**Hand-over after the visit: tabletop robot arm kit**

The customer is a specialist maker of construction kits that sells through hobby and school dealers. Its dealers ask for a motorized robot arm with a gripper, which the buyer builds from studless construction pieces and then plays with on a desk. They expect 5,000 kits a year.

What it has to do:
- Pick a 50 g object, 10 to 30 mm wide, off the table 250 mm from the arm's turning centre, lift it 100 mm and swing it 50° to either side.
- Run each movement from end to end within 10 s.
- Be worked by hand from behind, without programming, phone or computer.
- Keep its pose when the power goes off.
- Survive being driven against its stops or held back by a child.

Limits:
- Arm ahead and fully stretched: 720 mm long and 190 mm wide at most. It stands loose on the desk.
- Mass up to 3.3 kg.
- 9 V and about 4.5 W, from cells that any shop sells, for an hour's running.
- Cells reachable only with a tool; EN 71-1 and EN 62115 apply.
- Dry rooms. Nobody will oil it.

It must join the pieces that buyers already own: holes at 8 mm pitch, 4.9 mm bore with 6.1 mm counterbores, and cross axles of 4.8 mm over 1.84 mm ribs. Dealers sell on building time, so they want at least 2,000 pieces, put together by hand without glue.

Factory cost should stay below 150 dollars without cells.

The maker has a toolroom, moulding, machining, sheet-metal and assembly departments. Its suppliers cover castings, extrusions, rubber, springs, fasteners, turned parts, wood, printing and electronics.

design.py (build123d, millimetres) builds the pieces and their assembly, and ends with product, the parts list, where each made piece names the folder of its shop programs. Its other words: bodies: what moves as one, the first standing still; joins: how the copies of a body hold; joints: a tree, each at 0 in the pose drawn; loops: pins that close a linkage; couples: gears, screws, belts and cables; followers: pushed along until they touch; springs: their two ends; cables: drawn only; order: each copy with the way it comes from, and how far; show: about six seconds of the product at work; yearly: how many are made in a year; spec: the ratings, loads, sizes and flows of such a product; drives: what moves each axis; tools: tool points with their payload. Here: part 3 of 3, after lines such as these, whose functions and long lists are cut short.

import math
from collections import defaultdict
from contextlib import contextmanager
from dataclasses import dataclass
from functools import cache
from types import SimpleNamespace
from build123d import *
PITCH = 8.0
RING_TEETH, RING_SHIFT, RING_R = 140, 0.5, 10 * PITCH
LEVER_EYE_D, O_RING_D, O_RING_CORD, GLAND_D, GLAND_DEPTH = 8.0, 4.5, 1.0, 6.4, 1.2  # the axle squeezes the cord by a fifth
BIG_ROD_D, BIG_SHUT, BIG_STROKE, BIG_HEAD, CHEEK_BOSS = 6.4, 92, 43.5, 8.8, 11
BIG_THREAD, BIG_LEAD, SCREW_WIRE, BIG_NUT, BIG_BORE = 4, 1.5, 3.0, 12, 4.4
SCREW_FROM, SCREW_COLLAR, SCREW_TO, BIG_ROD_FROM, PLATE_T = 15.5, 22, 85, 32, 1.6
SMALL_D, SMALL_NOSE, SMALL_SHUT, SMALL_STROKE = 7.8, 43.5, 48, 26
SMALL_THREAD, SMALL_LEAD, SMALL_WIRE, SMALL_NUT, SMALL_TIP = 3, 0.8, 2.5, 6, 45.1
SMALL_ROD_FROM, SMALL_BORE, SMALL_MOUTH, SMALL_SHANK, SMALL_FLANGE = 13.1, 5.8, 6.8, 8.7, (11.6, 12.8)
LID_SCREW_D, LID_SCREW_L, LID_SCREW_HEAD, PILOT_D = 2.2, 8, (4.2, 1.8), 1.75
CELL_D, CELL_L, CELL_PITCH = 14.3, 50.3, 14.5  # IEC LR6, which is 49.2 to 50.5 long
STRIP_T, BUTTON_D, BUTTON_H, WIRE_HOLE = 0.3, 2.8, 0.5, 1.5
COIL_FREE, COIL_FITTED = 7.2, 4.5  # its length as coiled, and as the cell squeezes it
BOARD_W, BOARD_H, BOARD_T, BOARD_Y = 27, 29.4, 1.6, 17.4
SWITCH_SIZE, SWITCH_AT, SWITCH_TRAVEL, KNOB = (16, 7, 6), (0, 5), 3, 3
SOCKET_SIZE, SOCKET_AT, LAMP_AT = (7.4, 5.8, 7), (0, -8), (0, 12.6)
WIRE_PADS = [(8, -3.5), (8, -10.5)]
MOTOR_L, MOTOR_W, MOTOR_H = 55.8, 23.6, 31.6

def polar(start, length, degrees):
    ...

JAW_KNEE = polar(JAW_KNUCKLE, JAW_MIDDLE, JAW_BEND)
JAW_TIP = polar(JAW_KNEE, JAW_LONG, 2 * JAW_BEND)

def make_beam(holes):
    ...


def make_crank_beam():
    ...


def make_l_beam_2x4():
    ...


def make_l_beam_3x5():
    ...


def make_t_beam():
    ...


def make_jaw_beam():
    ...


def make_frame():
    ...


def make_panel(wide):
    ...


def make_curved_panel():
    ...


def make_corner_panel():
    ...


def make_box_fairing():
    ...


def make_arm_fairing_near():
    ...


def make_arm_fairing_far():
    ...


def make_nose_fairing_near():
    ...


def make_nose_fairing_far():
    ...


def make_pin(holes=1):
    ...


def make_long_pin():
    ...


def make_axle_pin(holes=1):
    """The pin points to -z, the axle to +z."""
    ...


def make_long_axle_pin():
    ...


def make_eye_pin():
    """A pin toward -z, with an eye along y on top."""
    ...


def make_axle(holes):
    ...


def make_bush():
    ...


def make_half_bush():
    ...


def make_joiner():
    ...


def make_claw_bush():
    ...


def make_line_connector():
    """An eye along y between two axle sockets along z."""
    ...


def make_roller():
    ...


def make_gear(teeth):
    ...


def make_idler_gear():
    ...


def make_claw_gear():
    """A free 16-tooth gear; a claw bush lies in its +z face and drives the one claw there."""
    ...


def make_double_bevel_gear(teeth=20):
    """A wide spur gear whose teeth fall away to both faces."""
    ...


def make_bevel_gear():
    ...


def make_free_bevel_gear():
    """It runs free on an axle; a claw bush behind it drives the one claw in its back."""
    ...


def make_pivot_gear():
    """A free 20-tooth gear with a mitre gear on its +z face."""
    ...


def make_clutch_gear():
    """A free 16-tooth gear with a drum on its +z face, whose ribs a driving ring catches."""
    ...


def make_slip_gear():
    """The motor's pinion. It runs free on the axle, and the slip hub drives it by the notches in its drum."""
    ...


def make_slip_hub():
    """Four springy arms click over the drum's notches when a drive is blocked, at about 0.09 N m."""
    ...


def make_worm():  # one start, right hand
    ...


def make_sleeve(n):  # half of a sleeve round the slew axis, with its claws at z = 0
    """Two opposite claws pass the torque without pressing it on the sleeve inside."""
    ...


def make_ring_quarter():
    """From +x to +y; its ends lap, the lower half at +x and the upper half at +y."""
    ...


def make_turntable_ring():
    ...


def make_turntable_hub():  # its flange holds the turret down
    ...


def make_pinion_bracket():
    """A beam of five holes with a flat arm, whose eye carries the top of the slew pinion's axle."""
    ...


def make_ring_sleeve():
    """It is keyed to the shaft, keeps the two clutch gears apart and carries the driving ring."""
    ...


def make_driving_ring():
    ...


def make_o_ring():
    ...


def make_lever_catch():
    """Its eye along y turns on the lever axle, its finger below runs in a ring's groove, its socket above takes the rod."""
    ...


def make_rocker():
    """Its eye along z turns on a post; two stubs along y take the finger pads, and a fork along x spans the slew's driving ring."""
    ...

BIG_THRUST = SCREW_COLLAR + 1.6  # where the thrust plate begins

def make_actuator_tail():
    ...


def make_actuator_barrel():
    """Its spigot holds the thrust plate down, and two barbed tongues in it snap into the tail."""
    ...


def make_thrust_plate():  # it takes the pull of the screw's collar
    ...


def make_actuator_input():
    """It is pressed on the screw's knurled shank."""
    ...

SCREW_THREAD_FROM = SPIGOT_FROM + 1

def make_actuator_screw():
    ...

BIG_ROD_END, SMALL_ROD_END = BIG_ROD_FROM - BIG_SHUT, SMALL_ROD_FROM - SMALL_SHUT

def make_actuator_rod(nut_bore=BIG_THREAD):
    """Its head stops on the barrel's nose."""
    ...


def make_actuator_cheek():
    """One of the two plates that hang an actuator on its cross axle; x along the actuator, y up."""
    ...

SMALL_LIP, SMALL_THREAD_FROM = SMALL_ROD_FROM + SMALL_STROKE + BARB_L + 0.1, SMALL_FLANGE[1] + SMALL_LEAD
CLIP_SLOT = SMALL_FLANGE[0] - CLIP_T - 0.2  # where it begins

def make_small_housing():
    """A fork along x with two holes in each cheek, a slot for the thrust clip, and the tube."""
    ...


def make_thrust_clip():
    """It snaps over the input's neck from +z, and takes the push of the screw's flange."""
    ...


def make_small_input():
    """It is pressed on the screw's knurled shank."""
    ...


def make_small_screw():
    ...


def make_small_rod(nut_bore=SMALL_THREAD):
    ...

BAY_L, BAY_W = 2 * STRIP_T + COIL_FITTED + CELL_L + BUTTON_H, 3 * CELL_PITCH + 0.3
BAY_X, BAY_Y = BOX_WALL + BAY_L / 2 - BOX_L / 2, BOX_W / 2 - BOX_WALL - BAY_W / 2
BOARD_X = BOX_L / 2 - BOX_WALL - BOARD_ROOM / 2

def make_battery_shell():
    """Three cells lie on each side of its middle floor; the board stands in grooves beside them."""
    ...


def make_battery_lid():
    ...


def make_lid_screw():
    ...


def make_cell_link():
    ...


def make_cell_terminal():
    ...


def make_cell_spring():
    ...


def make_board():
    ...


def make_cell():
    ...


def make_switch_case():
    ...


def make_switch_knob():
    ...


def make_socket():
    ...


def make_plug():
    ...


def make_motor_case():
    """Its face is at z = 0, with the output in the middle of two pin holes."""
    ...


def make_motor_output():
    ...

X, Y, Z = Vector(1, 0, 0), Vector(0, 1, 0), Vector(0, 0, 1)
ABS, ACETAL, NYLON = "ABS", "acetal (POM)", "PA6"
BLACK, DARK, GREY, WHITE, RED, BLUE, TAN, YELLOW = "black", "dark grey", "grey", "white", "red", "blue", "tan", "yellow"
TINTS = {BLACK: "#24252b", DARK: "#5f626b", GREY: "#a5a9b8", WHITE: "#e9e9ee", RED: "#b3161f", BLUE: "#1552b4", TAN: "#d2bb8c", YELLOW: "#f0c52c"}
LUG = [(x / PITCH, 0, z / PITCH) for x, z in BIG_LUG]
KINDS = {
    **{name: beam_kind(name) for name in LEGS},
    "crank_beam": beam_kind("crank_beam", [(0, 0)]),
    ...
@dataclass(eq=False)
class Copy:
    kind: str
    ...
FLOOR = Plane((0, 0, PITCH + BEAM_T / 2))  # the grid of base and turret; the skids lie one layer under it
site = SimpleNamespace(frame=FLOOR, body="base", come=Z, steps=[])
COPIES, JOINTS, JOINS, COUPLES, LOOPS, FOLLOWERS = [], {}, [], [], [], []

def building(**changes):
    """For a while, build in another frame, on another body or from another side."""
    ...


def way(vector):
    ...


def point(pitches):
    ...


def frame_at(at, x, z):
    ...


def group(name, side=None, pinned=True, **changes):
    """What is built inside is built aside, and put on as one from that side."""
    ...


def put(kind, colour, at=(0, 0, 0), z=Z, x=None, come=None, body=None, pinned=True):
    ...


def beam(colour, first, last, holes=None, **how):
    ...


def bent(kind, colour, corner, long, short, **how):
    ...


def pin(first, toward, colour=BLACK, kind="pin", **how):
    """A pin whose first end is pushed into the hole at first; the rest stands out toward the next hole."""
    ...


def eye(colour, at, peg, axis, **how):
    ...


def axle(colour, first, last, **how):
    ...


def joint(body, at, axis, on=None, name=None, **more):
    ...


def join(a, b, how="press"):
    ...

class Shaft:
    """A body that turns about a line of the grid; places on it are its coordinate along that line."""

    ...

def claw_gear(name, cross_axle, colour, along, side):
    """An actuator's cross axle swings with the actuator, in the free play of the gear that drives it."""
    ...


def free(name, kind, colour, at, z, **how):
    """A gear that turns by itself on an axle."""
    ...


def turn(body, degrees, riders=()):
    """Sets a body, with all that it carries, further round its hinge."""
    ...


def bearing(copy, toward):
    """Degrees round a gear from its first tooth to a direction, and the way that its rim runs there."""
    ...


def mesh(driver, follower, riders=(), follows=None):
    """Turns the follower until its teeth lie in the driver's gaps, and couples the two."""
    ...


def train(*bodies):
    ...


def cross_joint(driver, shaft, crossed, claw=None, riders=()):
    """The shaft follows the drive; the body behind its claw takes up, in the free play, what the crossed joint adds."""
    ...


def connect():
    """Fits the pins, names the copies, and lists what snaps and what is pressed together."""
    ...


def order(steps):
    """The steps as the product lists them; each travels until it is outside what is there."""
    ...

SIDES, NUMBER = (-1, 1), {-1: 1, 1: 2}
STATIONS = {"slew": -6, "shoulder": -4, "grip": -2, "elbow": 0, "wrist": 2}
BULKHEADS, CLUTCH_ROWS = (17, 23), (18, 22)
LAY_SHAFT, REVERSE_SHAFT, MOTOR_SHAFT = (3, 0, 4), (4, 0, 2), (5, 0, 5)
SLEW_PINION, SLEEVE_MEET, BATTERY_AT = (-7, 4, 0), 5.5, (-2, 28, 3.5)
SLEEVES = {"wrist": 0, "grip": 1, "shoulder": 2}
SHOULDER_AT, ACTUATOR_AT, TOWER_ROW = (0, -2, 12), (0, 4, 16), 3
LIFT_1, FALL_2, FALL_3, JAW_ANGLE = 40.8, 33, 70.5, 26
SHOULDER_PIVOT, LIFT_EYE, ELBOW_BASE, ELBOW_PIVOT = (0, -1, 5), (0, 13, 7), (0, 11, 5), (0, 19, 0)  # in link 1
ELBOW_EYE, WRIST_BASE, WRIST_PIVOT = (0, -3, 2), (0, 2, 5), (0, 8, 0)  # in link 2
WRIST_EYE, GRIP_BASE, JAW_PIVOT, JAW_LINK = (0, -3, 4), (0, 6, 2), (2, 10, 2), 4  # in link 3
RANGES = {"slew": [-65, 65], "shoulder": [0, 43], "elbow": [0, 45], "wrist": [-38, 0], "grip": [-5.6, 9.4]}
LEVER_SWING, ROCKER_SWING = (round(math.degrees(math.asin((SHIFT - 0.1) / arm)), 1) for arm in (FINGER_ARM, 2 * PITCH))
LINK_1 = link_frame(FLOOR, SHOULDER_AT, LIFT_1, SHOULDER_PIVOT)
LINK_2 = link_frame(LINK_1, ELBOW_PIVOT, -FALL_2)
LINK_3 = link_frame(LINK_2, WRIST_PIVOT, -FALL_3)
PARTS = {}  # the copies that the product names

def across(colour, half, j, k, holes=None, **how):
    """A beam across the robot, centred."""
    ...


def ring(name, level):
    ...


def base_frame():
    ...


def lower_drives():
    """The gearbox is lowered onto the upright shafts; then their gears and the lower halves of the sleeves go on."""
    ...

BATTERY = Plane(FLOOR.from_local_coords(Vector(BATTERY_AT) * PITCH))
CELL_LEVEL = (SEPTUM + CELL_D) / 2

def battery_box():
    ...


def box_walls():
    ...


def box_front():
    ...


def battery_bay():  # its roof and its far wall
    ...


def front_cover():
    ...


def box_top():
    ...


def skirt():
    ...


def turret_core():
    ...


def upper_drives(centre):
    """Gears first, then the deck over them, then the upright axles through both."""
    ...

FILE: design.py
def tower():
    for s in SIDES:
        for j in (3, 5):
            pin((4 * s, j, 11), Z, BLUE, "long_pin")
        with group(f"tower {NUMBER[s]}"):
            put("frame", BLACK, (4 * s, TOWER_ROW, 14), X, Y)
            beam(RED, (4 * s, 3, 13), (4 * s, 5, 13), come=X * s)
            with group(f"tower bearing {NUMBER[s]}", X * s):
                beam(RED, (4 * s, 1, 15), (4 * s, 5, 15))
                eye(DARK, (4 * s, ACTUATOR_AT[1], 14), Z, X)
                eye(DARK, (4 * s, 2, 14), Z, X)
            for j in (1, 3, 5):
                pin((4 * s, j, 17), -Z, BLUE, "long_pin", come=Z)
            bent("l_beam_3x5", BLACK, (4 * s, 6, 17), -Y, -X * s)
    cross_axle = Shaft("tower cross axle", Vector(ACTUATOR_AT) - Z * 2, X)
    cross_axle.mitre(2, 1, DARK)
    cross_axle.add("gear_16", DARK, 0)
    cross_axle.add("bush", DARK, -3)
    cross_axle.axle(GREY, -4, 4, come=-X)
    brace = Shaft("tower brace", (0, 0, 12), X)
    brace.add("joiner", BLACK, 0)
    for s in SIDES:
        brace.add("half_bush", DARK, 3.25 * s)
        brace.axle(GREY, 0.5 * min(s, 9 * s), 0.5 * max(s, 9 * s), come=X * s)


def turret_tops():
    for s in SIDES:
        with group(f"turret top {NUMBER[s]}", X * s):
            put("panel_3", RED, (7 * s, -3, 12), x=Y)
            beam(RED, (5 * s, -8, 12), (5 * s, 4, 12), X, come=-X * s)
            pin((8 * s, -7, 12), -Z, BLUE)
            beam(RED, (8 * s, -7, 11), (8 * s, 1, 11), come=-Z, pinned=False)
            for j in (-6, 0):
                pin((8 * s, j, 12), X * s)
            put("curved_panel", RED, (10 * s, -3, 10), X * s, Y * s, come=X * s, pinned=False)
            for i in (9, 7):
                pin((i * s, -8, 12), -Y)
            bent("l_beam_2x4", RED, (9 * s, -9, 12), -X * s, -Z, come=-Y, pinned=False)
            pin((6 * s, -9, 12), -Y, BLACK, "axle_pin")
            put("nose_fairing_near" if s < 0 else "nose_fairing_far", RED, (6 * s, -10, 12), -Y, come=-Y)
            for j in (3, 4, 5):
                bent("l_beam_2x4", RED, (9 * s, j, 12), -X * s, -Z, come=Y)


# ---------------------------------------------------------------- actuators

def aimed(name, base, eye_at, on, axis, shut, stroke):
    """The frame and the length of an actuator that swings about an axis. Its rod closes a loop with the body that it moves."""
    run = eye_at - point(base)
    joint(f"{name} actuator", base, axis)
    with building(frame=Plane(point(base), run, run.cross(way(axis)))):
        joint(f"{name} rod", (0, 0, 0), X, f"{name} actuator", type="slide", range=[round(end - run.length, 1) + 0.0 for end in (shut, shut + stroke)])
        LOOPS.append({"between": [f"{name} rod", on], "at": eye_at, "axis": way(Y)})
        return site.frame, run.length / PITCH


def lead_screw(spindle, rod, screw, nut, lead):  # the screw drives the rod; couples are listed from the axis back toward the motor
    COUPLES.append({"follows": spindle, "drive": rod, "ratio": -360 / lead, "between": [screw, nut]})


def small_actuator(name, base, eye_at, on, side, axis=X):
    """It is put on with the mitre gear of its cross axle lying in the fork."""
    frame, length = aimed(name, base, eye_at, on, axis, SMALL_SHUT, SMALL_STROKE)
    cross_axle = Shaft(f"{name} cross axle", base, axis)
    with group(f"{name} actuator", side, frame=frame, body=f"{name} actuator", come=-X):
        housing = put("small_housing", GREY)
        spindle = Shaft(f"{name} spindle", (0, 0, 0), X)
        rod = put("small_rod", DARK, (length, 0, 0), Y, X, come=X, body=f"{name} rod")
        with group(spindle.name, body=spindle.name):
            screw = put("small_screw", "")
            coupling = put("small_input", BLACK)
        join(coupling, screw)
        join(put("thrust_clip", GREY, ((CLIP_SLOT + SMALL_FLANGE[0]) / 2 / PITCH, 0, 0), come=Z), coupling, "snap")
        join(rod, housing, "snap")
        spindle.mitre(0, 1, BLACK, False)
        cross_axle.keyed(put("bevel_gear", TAN, z=-Y))
    lead_screw(spindle.name, rod.body, screw, rod, SMALL_LEAD)
    return cross_axle


def large_actuator(side, length, pivot):
    spindle = Shaft(f"shoulder spindle {NUMBER[side]}", (0, 0, 0), X, "shoulder actuator")
    tail = put("actuator_tail", DARK)
    with group(spindle.name):
        screw = put("actuator_screw", "", body=spindle.name)
        put("thrust_plate", BLACK, (BIG_THRUST / PITCH, 0, 0))
        join(put("actuator_input", BLACK, body=spindle.name, come=-X), screw)
    with group(f"shoulder barrel {NUMBER[side]}"):
        barrel = put("actuator_barrel", GREY)
        rod = put("actuator_rod", GREY, (length, 0, 0), Y, X, body="shoulder rod")
    join(rod, barrel, "snap")
    join(barrel, tail, "snap")
    spindle.mitre(0, 1, DARK, False, come=-X)
    pivot.keyed(put("bevel_gear", DARK, z=-Y, come=-X))
    lead_screw(spindle.name, "shoulder rod", screw, rod, BIG_LEAD)


def shoulder_actuators():
    frame, length = aimed("shoulder", ACTUATOR_AT, LINK_1.from_local_coords(Vector(LIFT_EYE) * PITCH), "link 1", X, BIG_SHUT, BIG_STROKE)
    pivot = Shaft("actuator axle", ACTUATOR_AT, X)
    claw_gear("actuator gear", pivot, DARK, 0, Z)
    with group("shoulder actuators", frame=frame, body="shoulder actuator"):
        for s in SIDES:
            with group(f"shoulder actuator {NUMBER[s]}", Y * s, frame=frame_at(Y * 2 * s, X, Z), come=X):
                large_actuator(s, length, pivot)
                for cheek in SIDES:
                    for x, _, z in LUG:
                        put("half_bush", GREY, (x, 0.75 * cheek, z), Y, come=Y * cheek)
                    put("actuator_cheek", DARK, (0, 1.25 * cheek, 0), -Y, X, come=Y * cheek)
        for (x, _, z), colour in zip(LUG, (RED, GREY)):
            axle(colour, (x, -3, z), (x, 3, z), come=Y)
    pivot.axle(GREY, -4, 4, come=-X)
    with building(frame=frame, body="shoulder rod"):
        axle(GREY, (length, -4, 0), (length, 4, 0), x=X, come=Y)
        for s in SIDES:
            put("bush", RED, (length, 4 * s, 0), Y, X, come=Y * s)


# ---------------------------------------------------------------- gripper and links, each in its own grid

JAW_ALONG = [polar((0, 0), 1, JAW_ANGLE), polar((0, 0), 1, JAW_ANGLE + 90)]
KNEE, TIP = (tuple(JAW_PIVOT[n] + p[0] * JAW_ALONG[0][n] + p[1] * JAW_ALONG[1][n] for n in (0, 1)) for p in (JAW_KNEE, JAW_TIP))
SLIDER = KNEE[1] - math.sqrt(JAW_LINK ** 2 - (KNEE[0] - 1) ** 2)
GRIP_EYE = Vector(0, SLIDER + 2, 2)

def gripper():
    for s in SIDES:
        jaw, link = f"jaw {NUMBER[s]}", f"jaw link {NUMBER[s]}"
        pivot, knee, inner, short_leg = Vector(JAW_PIVOT[0] * s, *JAW_PIVOT[1:]), Vector(KNEE[0] * s, KNEE[1], 2), Vector(s, SLIDER, 2), Vector(JAW_ALONG[0][0] * s, JAW_ALONG[0][1])
        joint(jaw, pivot, Z)
        joint(link, inner, Z, "slider")
        LOOPS.append({"between": [link, jaw], "at": point(knee), "axis": way(Z)})
        with group(jaw, Y, body=jaw):
            put("jaw_beam", RED, pivot - Z, Z * s, short_leg)
            axle(GREY, pivot - Z, pivot + Z, x=short_leg)
            axle(GREY, (TIP[0] * s, TIP[1], 1), (TIP[0] * s, TIP[1], 3), x=short_leg)
            eye(BLACK, pivot, -Y, Z, come=Z, body="link 3")
            beam(RED, knee, inner, body=link)
            pin(knee + Z, -Z, TAN, "long_axle_pin", come=Z)
            PARTS[jaw] = put("jaw_beam", RED, pivot + Z, Z * s, short_leg, pinned=False)
    with building(body="slider"):
        with group("slider", -Z):
            put("t_beam", RED, (0, SLIDER, 1), x=Y)
            for s in SIDES:
                pin((s, SLIDER, 1), Z, TAN, "long_pin")
        axle(TAN, GRIP_EYE - Z, GRIP_EYE + Z, body="grip rod")
        put("t_beam", RED, (0, SLIDER, 3), x=Y, pinned=False)
    for v in (0, 4):
        across(RED, 2, JAW_PIVOT[1], v, Y, come=Y)
    for u in (SLIDER, SLIDER + 1):
        eye(BLACK, (0, u, 4), -Z, Y, body="slider")


def link_3():
    with building(come=Y):  # the drive to the gripper
        put("t_beam", RED, (0, 1, 4), Y, -Z)
        for s in SIDES:  # two stays run from here to the actuator's bracket, and keep the shafts' bearings from tilting
            pin((s, 0, 4), Y, TAN, "long_axle_pin", come=-Y)
            put("joiner", DARK, (s, 2.5, 4), Y)
            eye(BLUE, (s, 0, 4), X * s, Y, come=-Y)
        for u in (2, 3):
            beam(RED, (0, u, 0), (0, u, 4))
        pin((0, 3, 4), Y)
        across(RED, 1, 4, 4)
        low, high = Shaft("grip low shaft", (0, 0, 0), Y), Shaft("grip high shaft", GRIP_BASE, Y)
        low.axle(BLACK, 1, 4)
        high.axle(BLACK, 0, 5)
        low.mitre(0, 1, come=-Y)
        high.add("bush", DARK, 0, come=-Y)
        for shaft in (low, high):
            shaft.add("gear_16", GREY, 4)
        high.mitre(GRIP_BASE[1], -1)
        guide = Shaft("slider guide", (0, 0, 4), Y)
        joint("slider", (0, SLIDER, 2), Y, name="grip", type="slide", range=RANGES["grip"])
        cross_axle = small_actuator("grip", GRIP_BASE, point(GRIP_EYE), "slider", Y, Z)
        cross_axle.add("half_bush", DARK, 1.25, come=X)
        for v in (0, 4):
            with group(f"grip bracket {v // 4 + 1}", Y if v else -Z):
                across(RED, 1, 7, v)
                eye(BLACK, (0, GRIP_BASE[1], v), Y, Z)
                for s in SIDES:
                    eye(BLACK, (s, 8, v), X * s, Y, come=Y)
                    if v:
                        axle(BLACK, (s, 3, v), (s, 8, v))
                        put("bush", DARK, (s, GRIP_BASE[1], v), Y, come=-Y)
        guide.add("bush", DARK, 8)
        for v in (0, 4):
            across(RED, 1, 9, v)
        cross_axle.axle(GREY, 0, 4, come=Z)
    for s in SIDES:
        put("panel_5", GREY, (2 * s, 4, 2), X * s, Y, come=X * s)
    with building(come=-Y):
        across(RED, 2, -2, 4)
        for s in SIDES:
            eye(BLACK, (s, *WRIST_EYE[1:]), Y, X)
    gripper()
    guide.axle(DARK, 8, 14, come=Y)
    for s in SIDES:
        pin((2 * s, 7, 4), Z)
    put("panel_5", GREY, (0, 3, 5), x=Y)
    wrist = Shaft("wrist axle", (0, 0, 0), X)
    wrist.mitre(0, 1, come=-Y)
    wrist.add("bush", DARK, -1, come=-Y)
    return wrist


def link_2_underside():
    """Two cross beams carry the gripper's shafts and the bracket of the wrist's middle gear."""
    for u in (3, 5):
        across(BLACK, 3, u, -1)
        for i in (-1, 0):
            eye(BLACK, (i, u, 0), -Z, Y)
    rear, front = Shaft("grip rear shaft", (-1, 0, 0), Y), Shaft("grip front shaft", (0, 0, 0), Y)
    rear.add("gear_8", DARK, 4)
    front.add("gear_8", DARK, 4, come=X)
    with building(come=-Y):
        rear.axle(GREY, 1, 5)
        rear.add("bush", DARK, 2)
        rear.mitre(0, 1)
    with building(come=Y):
        front.axle(GREY, 3, 7)
        front.add("bush", DARK, 6)
        front.claw(WRIST_PIVOT[1], -1)
    with group("wrist bracket", come=X):
        bent("l_beam_3x5", RED, (1, 5, 2), -Y, -Z)
        eye(BLACK, (1, 3, 0), -Z, X, come=X)
        beam(RED, (2, 3, 0), (2, 3, 2))
        eye(BLACK, (2, 5, 0), -Z, X, come=X)
        middle = Shaft("wrist middle gear", (0, 1, 2), X)
        middle.add("axle_pin", TAN, 1.5)
        middle.add("gear_16", GREY, 2)


def link_2():
    for s in SIDES:
        put("panel_5", GREY, (3 * s, 4, 2), X * s, Y, come=X * s)
    with group("link 2 underside", -Z):
        link_2_underside()
    for s, name, come in ((1, "wrist", Vector(0, -1, -2)), (-1, "grip", -Y)):
        free(f"{name} pivot gear", "pivot_gear", DARK, (2 * s, 0, 0), -X * s, come=come)
        pin((4 * s, 0, 0), -X * s, TAN, "long_axle_pin", come=X * s, body="link 1")
    top = Shaft("wrist top axle", (0, 0, 4), X)
    top.add("double_bevel_gear", TAN, 2, come=Vector(0, -1, 2))
    for i, colour in ((1, WHITE), (-1, WHITE), (-2, GREY)):
        top.add("bush", colour, i)
    put("line_connector", DARK, (0, 0, 4), Y, Z)
    top.axle(YELLOW, -3, 3, come=X)
    with building(come=-Y):
        pin((0, -2, 4), Y, BLACK, "axle_pin", come=-Y)
        across(GREY, 3, -2, 4)
        for s in SIDES:
            put("t_beam", RED, (3 * s, -2, 2), Y, -X * s)
            eye(BLACK, (s, *ELBOW_EYE[1:]), Y, X)
    cross_axle = small_actuator("wrist", WRIST_BASE, LINK_3.from_local_coords(Vector(WRIST_EYE) * PITCH), "link 3", Z)
    claw_gear("wrist cross gear", cross_axle, GREY, 2, Vector(0, 2, 1))
    cross_axle.add("bush", RED, -2)
    for s in SIDES:
        eye(BLACK, (3 * s, *WRIST_BASE[1:]), -Z, X)
    cross_axle.axle(YELLOW, -3, 3, come=X)
    joint("link 3", WRIST_PIVOT, X, name="wrist", range=RANGES["wrist"])
    with group("link 3", Y, frame=LINK_3, body="link 3"):
        wrist = link_3()
    with building(frame=LINK_3):
        wrist.axle(TAN, -3, 3, come=X)
    eye_axle("wrist", 2)


def eye_axle(name, half):
    """The axle that is keyed in a small actuator's eye."""
    rod = next(copy for copy in COPIES if copy.body == f"{name} rod")
    with building(frame=rod.plane, body=rod.body):
        axle(GREY, -Z * half, Z * half)
        for s in SIDES if half > 1 else ():
            put("bush", RED, Z * half * s, come=Z * s)


def link_1_bulkhead(u, toward):
    """A frame with the bearings of the shafts; a T-beam holds the middle axle, eye pins reach the side panels."""
    put("frame", BLACK, (0, u, 2), Y)
    for i in (-2, 0, 2):
        eye(BLACK, (i, u, 5), -Z, Y)
    for s in SIDES:
        eye(BLACK, (2 * s, u, 3), X * s, Y, come=[-X * s * 1.2, Y])
    put("t_beam", BLACK, (0, u + 1, 4), Y, -Z, come=Y)
    for s in SIDES:
        for v in (0, 4):
            eye(BLUE if v and toward > 0 else BLACK, (3 * s, u + toward, v), X * s, Y, come=Y * toward)


def link_1_core():
    link_1_bulkhead(7, 1)
    with building(come=Y):
        beam(BLACK, (0, 9, 3), (0, 9, 5))  # the bearing next to the elbow's mitre gear
        across(BLACK, 3, 9, 0)
        put("frame", BLACK, (0, 13, 0), x=Y)
    for s in SIDES:
        pin((2 * s, 11, 0), X * s, BLACK, "long_pin")
        beam(BLACK, (3 * s, 11, 0), (3 * s, 11, 6), X, come=X * s)
        pin((3 * s, 11, 4), X * s, GREY, "axle_pin")
    top = {name: Shaft(f"{name} top shaft", (i, 0, 5), Y) for name, i in (("wrist", 2), ("elbow", 0), ("grip", -2))}
    middle = Shaft("wrist middle shaft", (0, 0, 2), Y)
    with building(come=-Y):
        top["elbow"].axle(BLACK, 0, 10)
        top["elbow"].add("bush", DARK, 6)
        middle.axle(DARK, 2, 8)
        middle.add("bush", DARK, 7)
        free("grip middle gear", "idler_gear", DARK, (0, 6, 2), Y)
        for s, name, plane in ((-1, "grip", 6), (1, "wrist", 5)):
            side, low = Shaft(f"{name} side shaft", (2 * s, 0, 3), Y), Shaft(f"{name} under shaft", (s, 0, 0), Y)
            low.add("joiner", BLUE, 12.5, come=Z)
            low.axle(BLACK, 13, 18, come=Y)
            low.add("bush", DARK, 17, come=Y)
            low.claw(ELBOW_PIVOT[1], -1, come=Y)
            for shaft, first, last, colour in ((top[name], 0, 7, DARK), (side, 1, 7, DARK), (low, plane, 12, GREY)):
                shaft.axle(BLACK, first, last)
                if plane < 6:
                    shaft.add("bush", DARK, 6)
                shaft.add("gear_16", colour, plane)
            side.add("bush", DARK, 2)
        middle.add("gear_20", DARK, 5)
        middle.add("bush", DARK, 3)
        with group("link 1 rear bulkhead", come=Z):
            link_1_bulkhead(1, -1)
        for shaft in top.values():
            shaft.mitre(SHOULDER_PIVOT[1], 1, DARK)
        axis = Shaft("shoulder axle", SHOULDER_PIVOT, X)
        for name, i, facing in (("wrist", 2, 1), ("elbow", 0, -1), ("grip", -2, -1)):
            free(f"{name} idler", "free_bevel_gear", DARK, (i, *SHOULDER_PIVOT[1:]), X * facing)
        axis.add("half_bush", DARK, -0.75)
        for i in (-3, 0, 2, 3):
            axis.add("bush", DARK, i)
        axis.axle(BLACK, -5, 5, come=X)
    top["elbow"].claw(ELBOW_BASE[1], -1, come=Y)


def link_1():
    link_1_core()
    cross_axle = small_actuator("elbow", ELBOW_BASE, LINK_2.from_local_coords(Vector(ELBOW_EYE) * PITCH), "link 2", Y)
    JOINTS[cross_axle.name]["on"] = "elbow actuator"
    for s in SIDES:
        cross_axle.add("bush", DARK, 2 * s)
    cross_axle.axle(GREY, -3, 3, come=X)
    joint("link 2", ELBOW_PIVOT, X, name="elbow", range=RANGES["elbow"])
    with group("link 2", Y, frame=LINK_2, body="link 2"):
        link_2()
    eye_axle("elbow", 1)
    with group("fairing tie"):
        axle(BLACK, (-2, 16, 6), (2, 16, 6))
        put("bush", DARK, (0, 16, 6), X, come=X)
        for s in SIDES:
            put("bush", BLACK, (s, 16, 6), X, come=X * s)
            put("crank_beam", BLACK, (2 * s, 16, 6), X, Z, come=X * s)
    for s in SIDES:
        with group(f"link 1 side {NUMBER[s]}", X * s):
            put("panel_5", GREY, (4 * s, 4, 2), X * s, Y)
            put("panel_5", GREY, (4 * s, 15, 2), X * s, Y, come=Y)
            put("arm_fairing_near" if s > 0 else "arm_fairing_far", BLACK, (4 * s, 14.5, 5), X * s, Y * s)
            with group(f"shoulder bracket {NUMBER[s]}", -Y):
                beam(BLACK, (4 * s, -2, 1), (4 * s, -2, 5), Y)
                eye(BLACK, (4 * s, *SHOULDER_PIVOT[1:]), -Y, X)


# ---------------------------------------------------------------- the whole robot, in the order of building

def gear_trains():
    """Each train is listed from its actuator back to its station, then the gearbox from the motor on."""
    cross_joint("shoulder spindle 1", "actuator gear", "shoulder actuator", "actuator axle")
    mesh("actuator axle", "shoulder spindle 2")
    COUPLES.pop()
    train("actuator gear", "tower cross axle", "tower stub", "shoulder upper stub")
    train("elbow spindle", "elbow cross axle")
    cross_joint("elbow cross axle", "elbow top shaft", "elbow actuator")
    cross_joint("wrist spindle", "wrist cross gear", "wrist actuator", "wrist cross axle")
    train("wrist cross gear", "wrist top axle", "wrist middle gear", "wrist pivot gear")
    train("grip spindle", "grip cross axle", "grip high shaft", "grip low shaft", "wrist axle")
    cross_joint("wrist axle", "grip front shaft", "link 3")
    train("grip front shaft", "grip rear shaft", "grip pivot gear")
    for name, middle in (("wrist", "wrist middle shaft"), ("grip", "grip middle gear")):
        cross_joint(f"{name} pivot gear", f"{name} under shaft", "link 2")
        train(f"{name} under shaft", middle, f"{name} side shaft", f"{name} top shaft")
    for name in ("elbow", "wrist", "grip"):
        train(f"{name} top shaft", f"{name} idler")
        cross_joint(f"{name} idler", f"{name} upper stub", "link 1")
    train("elbow upper stub", "centre axle")
    cross_joint("centre axle", "elbow station", "turret")
    for name in SLEEVES:
        cross_joint(f"{name} upper stub", f"{name} lower sleeve", "turret", f"{name} upper sleeve", [f"{name} lower sleeve"])
        train(f"{name} lower sleeve", *["shoulder second stub"] * (name == "shoulder"), f"{name} lower stub")
    outward = Vector(SLEW_PINION)
    turn("slew pinion", ((bearing(PARTS["slew pinion"], outward)[0] * 12 - bearing(PARTS["upper ring"], outward)[0] * RING_TEETH + 180) % 360 - 180) / 12)
    COUPLES.append({"follows": "slew pinion", "drive": "turret", "ratio": RING_TEETH / 12, "between": [PARTS["slew pinion"], PARTS["upper ring"]]})
    for name in ("slew", *SLEEVES):
        mesh("slew pinion" if name == "slew" else f"{name} lower stub", f"{name} station", [f"{name} forward gear", f"{name} reverse gear"])
    for way_round, first in (("forward", "lay shaft"), ("reverse", "reverse shaft")):
        train("motor" if first == "lay shaft" else "lay shaft", first, *[f"{name} {way_round} gear" for name in reversed(STATIONS)])
    for name in STATIONS:
        FOLLOWERS.append({"joint": f"{name} ring", "between": [PARTS[f"{name} ring"], PARTS[f"{name} lever"]], "pushed": True})


def build():
    base_frame()
    joint("turret", (0, 0, 3), Z, name="slew", range=RANGES["slew"])
    centre = lower_drives()
    box_walls()
    box_front()
    battery_bay()
    battery_box()
    box_top()
    front_cover()
    with building(body="turret"):
        PARTS["upper ring"] = ring("upper ring", 3)
        skirt()
        turret_core()
        upper_drives(centre)
        joint("link 1", SHOULDER_AT, -X, name="shoulder", range=RANGES["shoulder"])
        with group("link 1", frame=LINK_1, body="link 1"):
            link_1()
        tower()
        turret_tops()
        shoulder_actuators()
    gear_trains()
    connect()


build()
PLACES = defaultdict(list)
for placed in COPIES:
    PLACES[placed.piece].append(placed.plane.location)


def copies(shape, piece):
    return [place * shape for place in PLACES[piece]]


if __name__ == "__main__":
    assembly = Compound(children=[
        *copies(make_beam(2), "Beam 2 black"),  # Beam 2 black
        *copies(make_beam(2), "Beam 2 red"),  # Beam 2 red
        *copies(make_beam(3), "Beam 3 black"),  # Beam 3 black
        *copies(make_beam(3), "Beam 3 red"),  # Beam 3 red
        *copies(make_beam(5), "Beam 5 black"),  # Beam 5 black
        *copies(make_beam(5), "Beam 5 red"),  # Beam 5 red
        *copies(make_beam(7), "Beam 7 black"),  # Beam 7 black
        *copies(make_beam(7), "Beam 7 grey"),  # Beam 7 grey
        *copies(make_beam(7), "Beam 7 red"),  # Beam 7 red
        *copies(make_beam(9), "Beam 9 black"),  # Beam 9 black
        *copies(make_beam(9), "Beam 9 red"),  # Beam 9 red
        *copies(make_beam(11), "Beam 11 black"),  # Beam 11 black
        *copies(make_beam(11), "Beam 11 dark grey"),  # Beam 11 dark grey
        *copies(make_beam(11), "Beam 11 red"),  # Beam 11 red
        *copies(make_beam(13), "Beam 13 black"),  # Beam 13 black
        *copies(make_beam(13), "Beam 13 dark grey"),  # Beam 13 dark grey
        *copies(make_beam(13), "Beam 13 red"),  # Beam 13 red
        *copies(make_beam(15), "Beam 15 black"),  # Beam 15 black
        *copies(make_beam(15), "Beam 15 dark grey"),  # Beam 15 dark grey
        *copies(make_beam(15), "Beam 15 grey"),  # Beam 15 grey
        *copies(make_beam(15), "Beam 15 red"),  # Beam 15 red
        *copies(make_crank_beam(), "Crank beam black"),  # Crank beam black
        *copies(make_l_beam_2x4(), "L beam 2x4 black"),  # L beam 2x4 black
        *copies(make_l_beam_2x4(), "L beam 2x4 red"),  # L beam 2x4 red
        *copies(make_l_beam_3x5(), "L beam 3x5 black"),  # L beam 3x5 black
        *copies(make_l_beam_3x5(), "L beam 3x5 red"),  # L beam 3x5 red
        *copies(make_t_beam(), "T beam black"),  # T beam black
        *copies(make_t_beam(), "T beam red"),  # T beam red
        *copies(make_jaw_beam(), "Jaw beam red"),  # Jaw beam red
        *copies(make_frame(), "Frame black"),  # Frame black
        *copies(make_frame(), "Frame dark grey"),  # Frame dark grey
        *copies(make_frame(), "Frame grey"),  # Frame grey
        *copies(make_panel(3), "Panel 3 black"),  # Panel 3 black
        *copies(make_panel(3), "Panel 3 red"),  # Panel 3 red
        *copies(make_panel(5), "Panel 5 black"),  # Panel 5 black
        *copies(make_panel(5), "Panel 5 grey"),  # Panel 5 grey
        *copies(make_curved_panel(), "Curved panel red"),  # Curved panel red
        *copies(make_corner_panel(), "Corner panel red"),  # Corner panel red
        *copies(make_box_fairing(), "Box fairing black"),  # Box fairing black
        *copies(make_arm_fairing_near(), "Arm fairing near black"),  # Arm fairing near black
        *copies(make_arm_fairing_far(), "Arm fairing far black"),  # Arm fairing far black
        *copies(make_nose_fairing_near(), "Nose fairing near red"),  # Nose fairing near red
        *copies(make_nose_fairing_far(), "Nose fairing far red"),  # Nose fairing far red
        *copies(make_pin(), "Pin black"),  # Pin black
        *copies(make_pin(), "Pin blue"),  # Pin blue
        *copies(make_long_pin(), "Long pin black"),  # Long pin black
        *copies(make_long_pin(), "Long pin blue"),  # Long pin blue
        *copies(make_long_pin(), "Long pin tan"),  # Long pin tan
        *copies(make_axle_pin(), "Axle pin black"),  # Axle pin black
        *copies(make_axle_pin(), "Axle pin blue"),  # Axle pin blue
        *copies(make_axle_pin(), "Axle pin grey"),  # Axle pin grey
        *copies(make_axle_pin(), "Axle pin tan"),  # Axle pin tan
        *copies(make_long_axle_pin(), "Long axle pin tan"),  # Long axle pin tan
        *copies(make_eye_pin(), "Eye pin black"),  # Eye pin black
        *copies(make_eye_pin(), "Eye pin blue"),  # Eye pin blue
        *copies(make_eye_pin(), "Eye pin dark grey"),  # Eye pin dark grey
        *copies(make_axle(3), "Axle 3 dark grey"),  # Axle 3 dark grey
        *copies(make_axle(3), "Axle 3 grey"),  # Axle 3 grey
        *copies(make_axle(3), "Axle 3 tan"),  # Axle 3 tan
        *copies(make_axle(4), "Axle 4 black"),  # Axle 4 black
        *copies(make_axle(4), "Axle 4 dark grey"),  # Axle 4 dark grey
        *copies(make_axle(4), "Axle 4 red"),  # Axle 4 red
        *copies(make_axle(5), "Axle 5 black"),  # Axle 5 black
        *copies(make_axle(5), "Axle 5 dark grey"),  # Axle 5 dark grey
        *copies(make_axle(5), "Axle 5 grey"),  # Axle 5 grey
        *copies(make_axle(6), "Axle 6 black"),  # Axle 6 black
        *copies(make_axle(6), "Axle 6 dark grey"),  # Axle 6 dark grey
        *copies(make_axle(7), "Axle 7 black"),  # Axle 7 black
        *copies(make_axle(7), "Axle 7 dark grey"),  # Axle 7 dark grey
        *copies(make_axle(7), "Axle 7 grey"),  # Axle 7 grey
        *copies(make_axle(7), "Axle 7 red"),  # Axle 7 red
        *copies(make_axle(7), "Axle 7 tan"),  # Axle 7 tan
        *copies(make_axle(7), "Axle 7 yellow"),  # Axle 7 yellow
        *copies(make_axle(8), "Axle 8 black"),  # Axle 8 black
        *copies(make_axle(9), "Axle 9 grey"),  # Axle 9 grey
        *copies(make_axle(10), "Axle 10 grey"),  # Axle 10 grey
        *copies(make_axle(11), "Axle 11 black"),  # Axle 11 black
        *copies(make_axle(12), "Axle 12 black"),  # Axle 12 black
        *copies(make_axle(14), "Axle 14 dark grey"),  # Axle 14 dark grey
        *copies(make_axle(16), "Axle 16 dark grey"),  # Axle 16 dark grey
        *copies(make_bush(), "Bush black"),  # Bush black
        *copies(make_bush(), "Bush dark grey"),  # Bush dark grey
        *copies(make_bush(), "Bush grey"),  # Bush grey
        *copies(make_bush(), "Bush red"),  # Bush red
        *copies(make_bush(), "Bush white"),  # Bush white
        *copies(make_half_bush(), "Half bush dark grey"),  # Half bush dark grey
        *copies(make_half_bush(), "Half bush grey"),  # Half bush grey
        *copies(make_claw_bush(), "Claw bush dark grey"),  # Claw bush dark grey
        *copies(make_roller(), "Roller grey"),  # Roller grey
        *copies(make_ring_sleeve(), "Ring sleeve white"),  # Ring sleeve white
        *copies(make_slip_hub(), "Slip hub white"),  # Slip hub white
        *copies(make_joiner(), "Joiner black"),  # Joiner black
        *copies(make_joiner(), "Joiner blue"),  # Joiner blue
        *copies(make_joiner(), "Joiner dark grey"),  # Joiner dark grey
        *copies(make_line_connector(), "Line connector dark grey"),  # Line connector dark grey
        *copies(make_gear(8), "Gear 8 dark grey"),  # Gear 8 dark grey
        *copies(make_gear(12), "Gear 12 black"),  # Gear 12 black
        *copies(make_gear(16), "Gear 16 dark grey"),  # Gear 16 dark grey
        *copies(make_gear(16), "Gear 16 grey"),  # Gear 16 grey
        *copies(make_gear(20), "Gear 20 dark grey"),  # Gear 20 dark grey
        *copies(make_gear(20), "Gear 20 grey"),  # Gear 20 grey
        *copies(make_gear(24), "Gear 24 dark grey"),  # Gear 24 dark grey
        *copies(make_double_bevel_gear(), "Double bevel gear tan"),  # Double bevel gear tan
        *copies(make_bevel_gear(), "Bevel gear black"),  # Bevel gear black
        *copies(make_bevel_gear(), "Bevel gear dark grey"),  # Bevel gear dark grey
        *copies(make_bevel_gear(), "Bevel gear tan"),  # Bevel gear tan
        *copies(make_free_bevel_gear(), "Free bevel gear dark grey"),  # Free bevel gear dark grey
        *copies(make_idler_gear(), "Idler gear dark grey"),  # Idler gear dark grey
        *copies(make_claw_gear(), "Claw gear dark grey"),  # Claw gear dark grey
        *copies(make_claw_gear(), "Claw gear grey"),  # Claw gear grey
        *copies(make_pivot_gear(), "Pivot gear dark grey"),  # Pivot gear dark grey
        *copies(make_clutch_gear(), "Clutch gear red"),  # Clutch gear red
        *copies(make_slip_gear(), "Slip gear white"),  # Slip gear white
        *copies(make_worm(), "Worm grey"),  # Worm grey
        *copies(make_sleeve(0), "Sleeve 0 dark grey"),  # Sleeve 0 dark grey
        *copies(make_sleeve(1), "Sleeve 1 dark grey"),  # Sleeve 1 dark grey
        *copies(make_sleeve(2), "Sleeve 2 dark grey"),  # Sleeve 2 dark grey
        *copies(make_ring_quarter(), "Ring quarter black"),  # Ring quarter black
        *copies(make_turntable_ring(), "Turntable ring black"),  # Turntable ring black
        *copies(make_turntable_hub(), "Turntable hub grey"),  # Turntable hub grey
        *copies(make_pinion_bracket(), "Pinion bracket black"),  # Pinion bracket black
        *copies(make_driving_ring(), "Driving ring dark grey"),  # Driving ring dark grey
        *copies(make_lever_catch(), "Lever catch red"),  # Lever catch red
        *copies(make_rocker(), "Rocker black"),  # Rocker black
        *copies(make_actuator_tail(), "Actuator tail dark grey"),  # Actuator tail dark grey
        *copies(make_actuator_cheek(), "Actuator cheek dark grey"),  # Actuator cheek dark grey
        *copies(make_actuator_barrel(), "Actuator barrel grey"),  # Actuator barrel grey
        *copies(make_actuator_screw(), "Actuator screw"),  # Actuator screw
        *copies(make_small_screw(), "Small screw"),  # Small screw
        *copies(make_actuator_input(), "Actuator input black"),  # Actuator input black
        *copies(make_small_input(), "Small input black"),  # Small input black
        *copies(make_actuator_rod(), "Actuator rod grey"),  # Actuator rod grey
        *copies(make_small_rod(), "Small rod dark grey"),  # Small rod dark grey
        *copies(make_thrust_plate(), "Thrust plate black"),  # Thrust plate black
        *copies(make_thrust_clip(), "Thrust clip grey"),  # Thrust clip grey
        *copies(make_small_housing(), "Small housing grey"),  # Small housing grey
        *copies(make_battery_shell(), "Battery shell grey"),  # Battery shell grey
        *copies(make_battery_lid(), "Battery lid dark grey"),  # Battery lid dark grey
        *copies(make_cell_link(), "Cell link"),  # Cell link
        *copies(make_cell_terminal(), "Cell terminal"),  # Cell terminal
        *copies(make_cell_spring(), "Cell spring"),  # Cell spring
        *copies(make_board(), "Board"),  # Board
        *copies(make_motor_case(), "Motor case"),  # Motor case
        *copies(make_motor_output(), "Motor output"),  # Motor output
        *copies(make_o_ring(), "O ring"),  # O ring
        *copies(make_lid_screw(), "Lid screw"),  # Lid screw
        *copies(make_cell(), "Cell"),  # Cell
        *copies(make_switch_case(), "Switch case"),  # Switch case
        *copies(make_switch_knob(), "Switch knob"),  # Switch knob
        *copies(make_socket(), "Socket"),  # Socket
        *copies(make_plug(), "Plug"),  # Plug
    ])


# ---------------------------------------------------------------- product

def plain(value):
    """Copies by their names, vectors as lists."""
    if isinstance(value, dict):
        return {key: plain(item) for key, item in value.items()}
    if isinstance(value, (list, tuple, Vector)):
        return [plain(item) for item in value]
    return value.name if isinstance(value, Copy) else round(value, 6) if isinstance(value, float) else value


def thread(male, d, pitch, start, end):
    return {"threads": [{"male": male, "d": d, "pitch": pitch, "from": [start, 0, 0], "to": [end, 0, 0]}]}


MOTOR = "9 V gear motor 56 x 24 x 32, planetary, 0.5 A"
SWITCH = "slide switch DP3T on-off-on 16 x 7, 2 A"
FURTHER = {
    "motor_case": {"bought": MOTOR, "finish": f"{TINTS[GREY]} plastic", "material": ABS, "grams": 41},
    "motor_output": {"bought": MOTOR, "finish": "orange plastic", "material": ACETAL, "grams": 1},
    "switch_case": {"bought": SWITCH, "finish": "zinc steel", "material": "steel DC01", "grams": 1.5},
    "switch_knob": {"bought": SWITCH, "finish": "orange plastic", "material": ACETAL, "grams": 0.1},
    "socket": {"bought": "2-pole board socket, 2.5 pitch, 3 A", "finish": "white plastic", "material": NYLON, "grams": 0.3},
    "plug": {"bought": "2-pole lead plug, 2.5 pitch, 3 A", "finish": "white plastic", "material": NYLON, "grams": 0.3},
    "o_ring": {"bought": f"ORING {O_RING_D:g}x{O_RING_CORD:g}"},
    "lid_screw": {"bought": f"TAPPING {LID_SCREW_D:g}x{LID_SCREW_L:g}"},
    "cell": {"bought": "CELL AA", "grams": 23},
    "board": {"finish": "green plastic"},
    **{name: {"finish": "nickel"} for name in ("cell_link", "cell_terminal", "cell_spring")},
    "actuator_screw": {"finish": "zinc steel", **thread(True, BIG_THREAD, BIG_LEAD, SCREW_THREAD_FROM, SCREW_TO)},
    "actuator_rod": thread(False, BIG_THREAD, BIG_LEAD, BIG_ROD_END, BIG_ROD_END + BIG_NUT),
    "small_screw": {"finish": "zinc steel", **thread(True, SMALL_THREAD, SMALL_LEAD, SMALL_THREAD_FROM, SMALL_TIP)},
    "small_rod": thread(False, SMALL_THREAD, SMALL_LEAD, SMALL_ROD_END, SMALL_ROD_END + SMALL_NUT),
}


def piece_entry(copy):
    made = {"folder": copy.kind, "material": KINDS[copy.kind].material, "finish": f"{TINTS.get(copy.colour)} plastic"}
    return {**(made if KINDS[copy.kind].material else {}), **FURTHER.get(copy.kind, {})}


def wire(colour, *places, d=1.2):
    """Through places in the battery box's millimetres."""
    spots = [BATTERY.from_local_coords(place) for place in places]
    runs = [(b - a).normalized() for a, b in zip(spots[:1] + spots, spots[1:] + spots[-1:])]
    return {"d": d, "finish": f"{colour} rubber", "through": [["base", spot, run] for spot, run in zip(spots, runs)]}


def supply_wire(colour, layer, pad):
    end, y = BAY_X + BAY_L / 2, BAY_Y - CELL_PITCH / 2
    return wire(colour, (end - STRIP_T, y, layer * CELL_LEVEL), (end + 4, y, layer * CELL_LEVEL), (BOARD_X - pad[0], BOARD_Y - 6, pad[1]), (BOARD_X - pad[0], BOARD_Y, pad[1]))


MOTOR_BACK = BATTERY.to_local_coords(FLOOR.from_local_coords((MOTOR_SHAFT[0] * PITCH, (BULKHEADS[1] + 0.5) * PITCH + MOTOR_L, (MOTOR_SHAFT[2] - 1.5) * PITCH)))
PLUG_BACK = Vector(BOARD_X, BOARD_Y + BOARD_T + 11, SOCKET_AT[1])
BRIDGE_X, BRIDGE_Y = BAY_X - BAY_L / 2, BAY_Y + CELL_PITCH / 2


MOTOR_RATED, SLIP_TORQUE = 65, 90  # N mm


def drive(body, rated, speed):
    return {"joint": JOINTS[body]["name"], "by": PARTS["motor"], "rated": rated, "peak": round(rated * SLIP_TORQUE / MOTOR_RATED, 1), "speed": speed}


product = plain({
    "name": "Brick-built motorized robot arm",
    "yearly": 5000,
    "pieces": {copy.piece: piece_entry(copy) for copy in COPIES},
    "bodies": {body: [copy for copy in COPIES if copy.body == body] for body in ["base", *JOINTS]},
    "joins": JOINS,  # "press" on a cross axle is a push fit that comes apart by hand
    "joints": list(JOINTS.values()),
    "loops": LOOPS,
    "couples": [{**couple, "follows": JOINTS[couple["follows"]]["name"], "drive": JOINTS[couple["drive"]]["name"]} for couple in COUPLES],
    "followers": FOLLOWERS,
    "springs": [{"copy": copy, "from": [copy.body, copy.plane.origin], "to": [copy.body, copy.plane.offset(COIL_FITTED).origin]} for copy in COPIES if copy.kind == "cell_spring"],
    # Rated: 65 N mm at 270 rpm, less the losses of each mesh and screw, on the shortest lever. Peak: where the slip gear clicks.
    "drives": [drive("turret", 1.2, 17), drive("link 1", 1.0, 7), drive("link 2", 0.55, 7.8), drive("link 3", 0.45, 6.8), drive("slider", 11, 3.6)],
    "tools": [{"on": PARTS["jaw 1"], "at": LINK_3.from_local_coords(Vector(0, TIP[1], JAW_PIVOT[2]) * PITCH), "payload_kg": 0.05}],
    # One rail: 9 V from six AA cells, 0.5 A running and 1.3 A at stall. The red and the black wire bring it to the board,
    # whose resettable fuse and reversing switch, the only stop, feed the socket; one lead runs from its plug to the motor.
    "cables": [
        supply_wire("red", 1, WIRE_PADS[0]),
        supply_wire("black", -1, WIRE_PADS[1]),
        wire("black", *[(BRIDGE_X + x, BRIDGE_Y, z) for x, z in ((STRIP_T, CELL_LEVEL), (3.6, 2), (3.6, -2), (STRIP_T, -CELL_LEVEL))], d=1.0),
        wire("black", PLUG_BACK, PLUG_BACK + Y * 4, (PLUG_BACK + MOTOR_BACK) / 2 + Y * 18, MOTOR_BACK + Y * 10, MOTOR_BACK, d=2.4),
    ],
    "order": order(site.steps),
    "show": [
        {"move": {"switch": SWITCH_TRAVEL, "shoulder lever": LEVER_SWING}, "seconds": 0.4},
        {"move": {"shoulder lever": 0}, "seconds": 0.3},
        {"move": {"grip": RANGES["grip"][0]}, "seconds": 0.8},
        {"move": {"shoulder": 35, "elbow": 20}, "seconds": 1.4},
        {"move": {"slew": 60, "wrist": -25}, "seconds": 1.6},
        {"move": {"shoulder": 0, "elbow": 0, "wrist": 0}, "seconds": 1.3},
        {"move": {"grip": RANGES["grip"][1]}, "seconds": 0.7},
    ],
    "spec": {"grams": 2900, "volts": 9, "watts": 4.5},
})
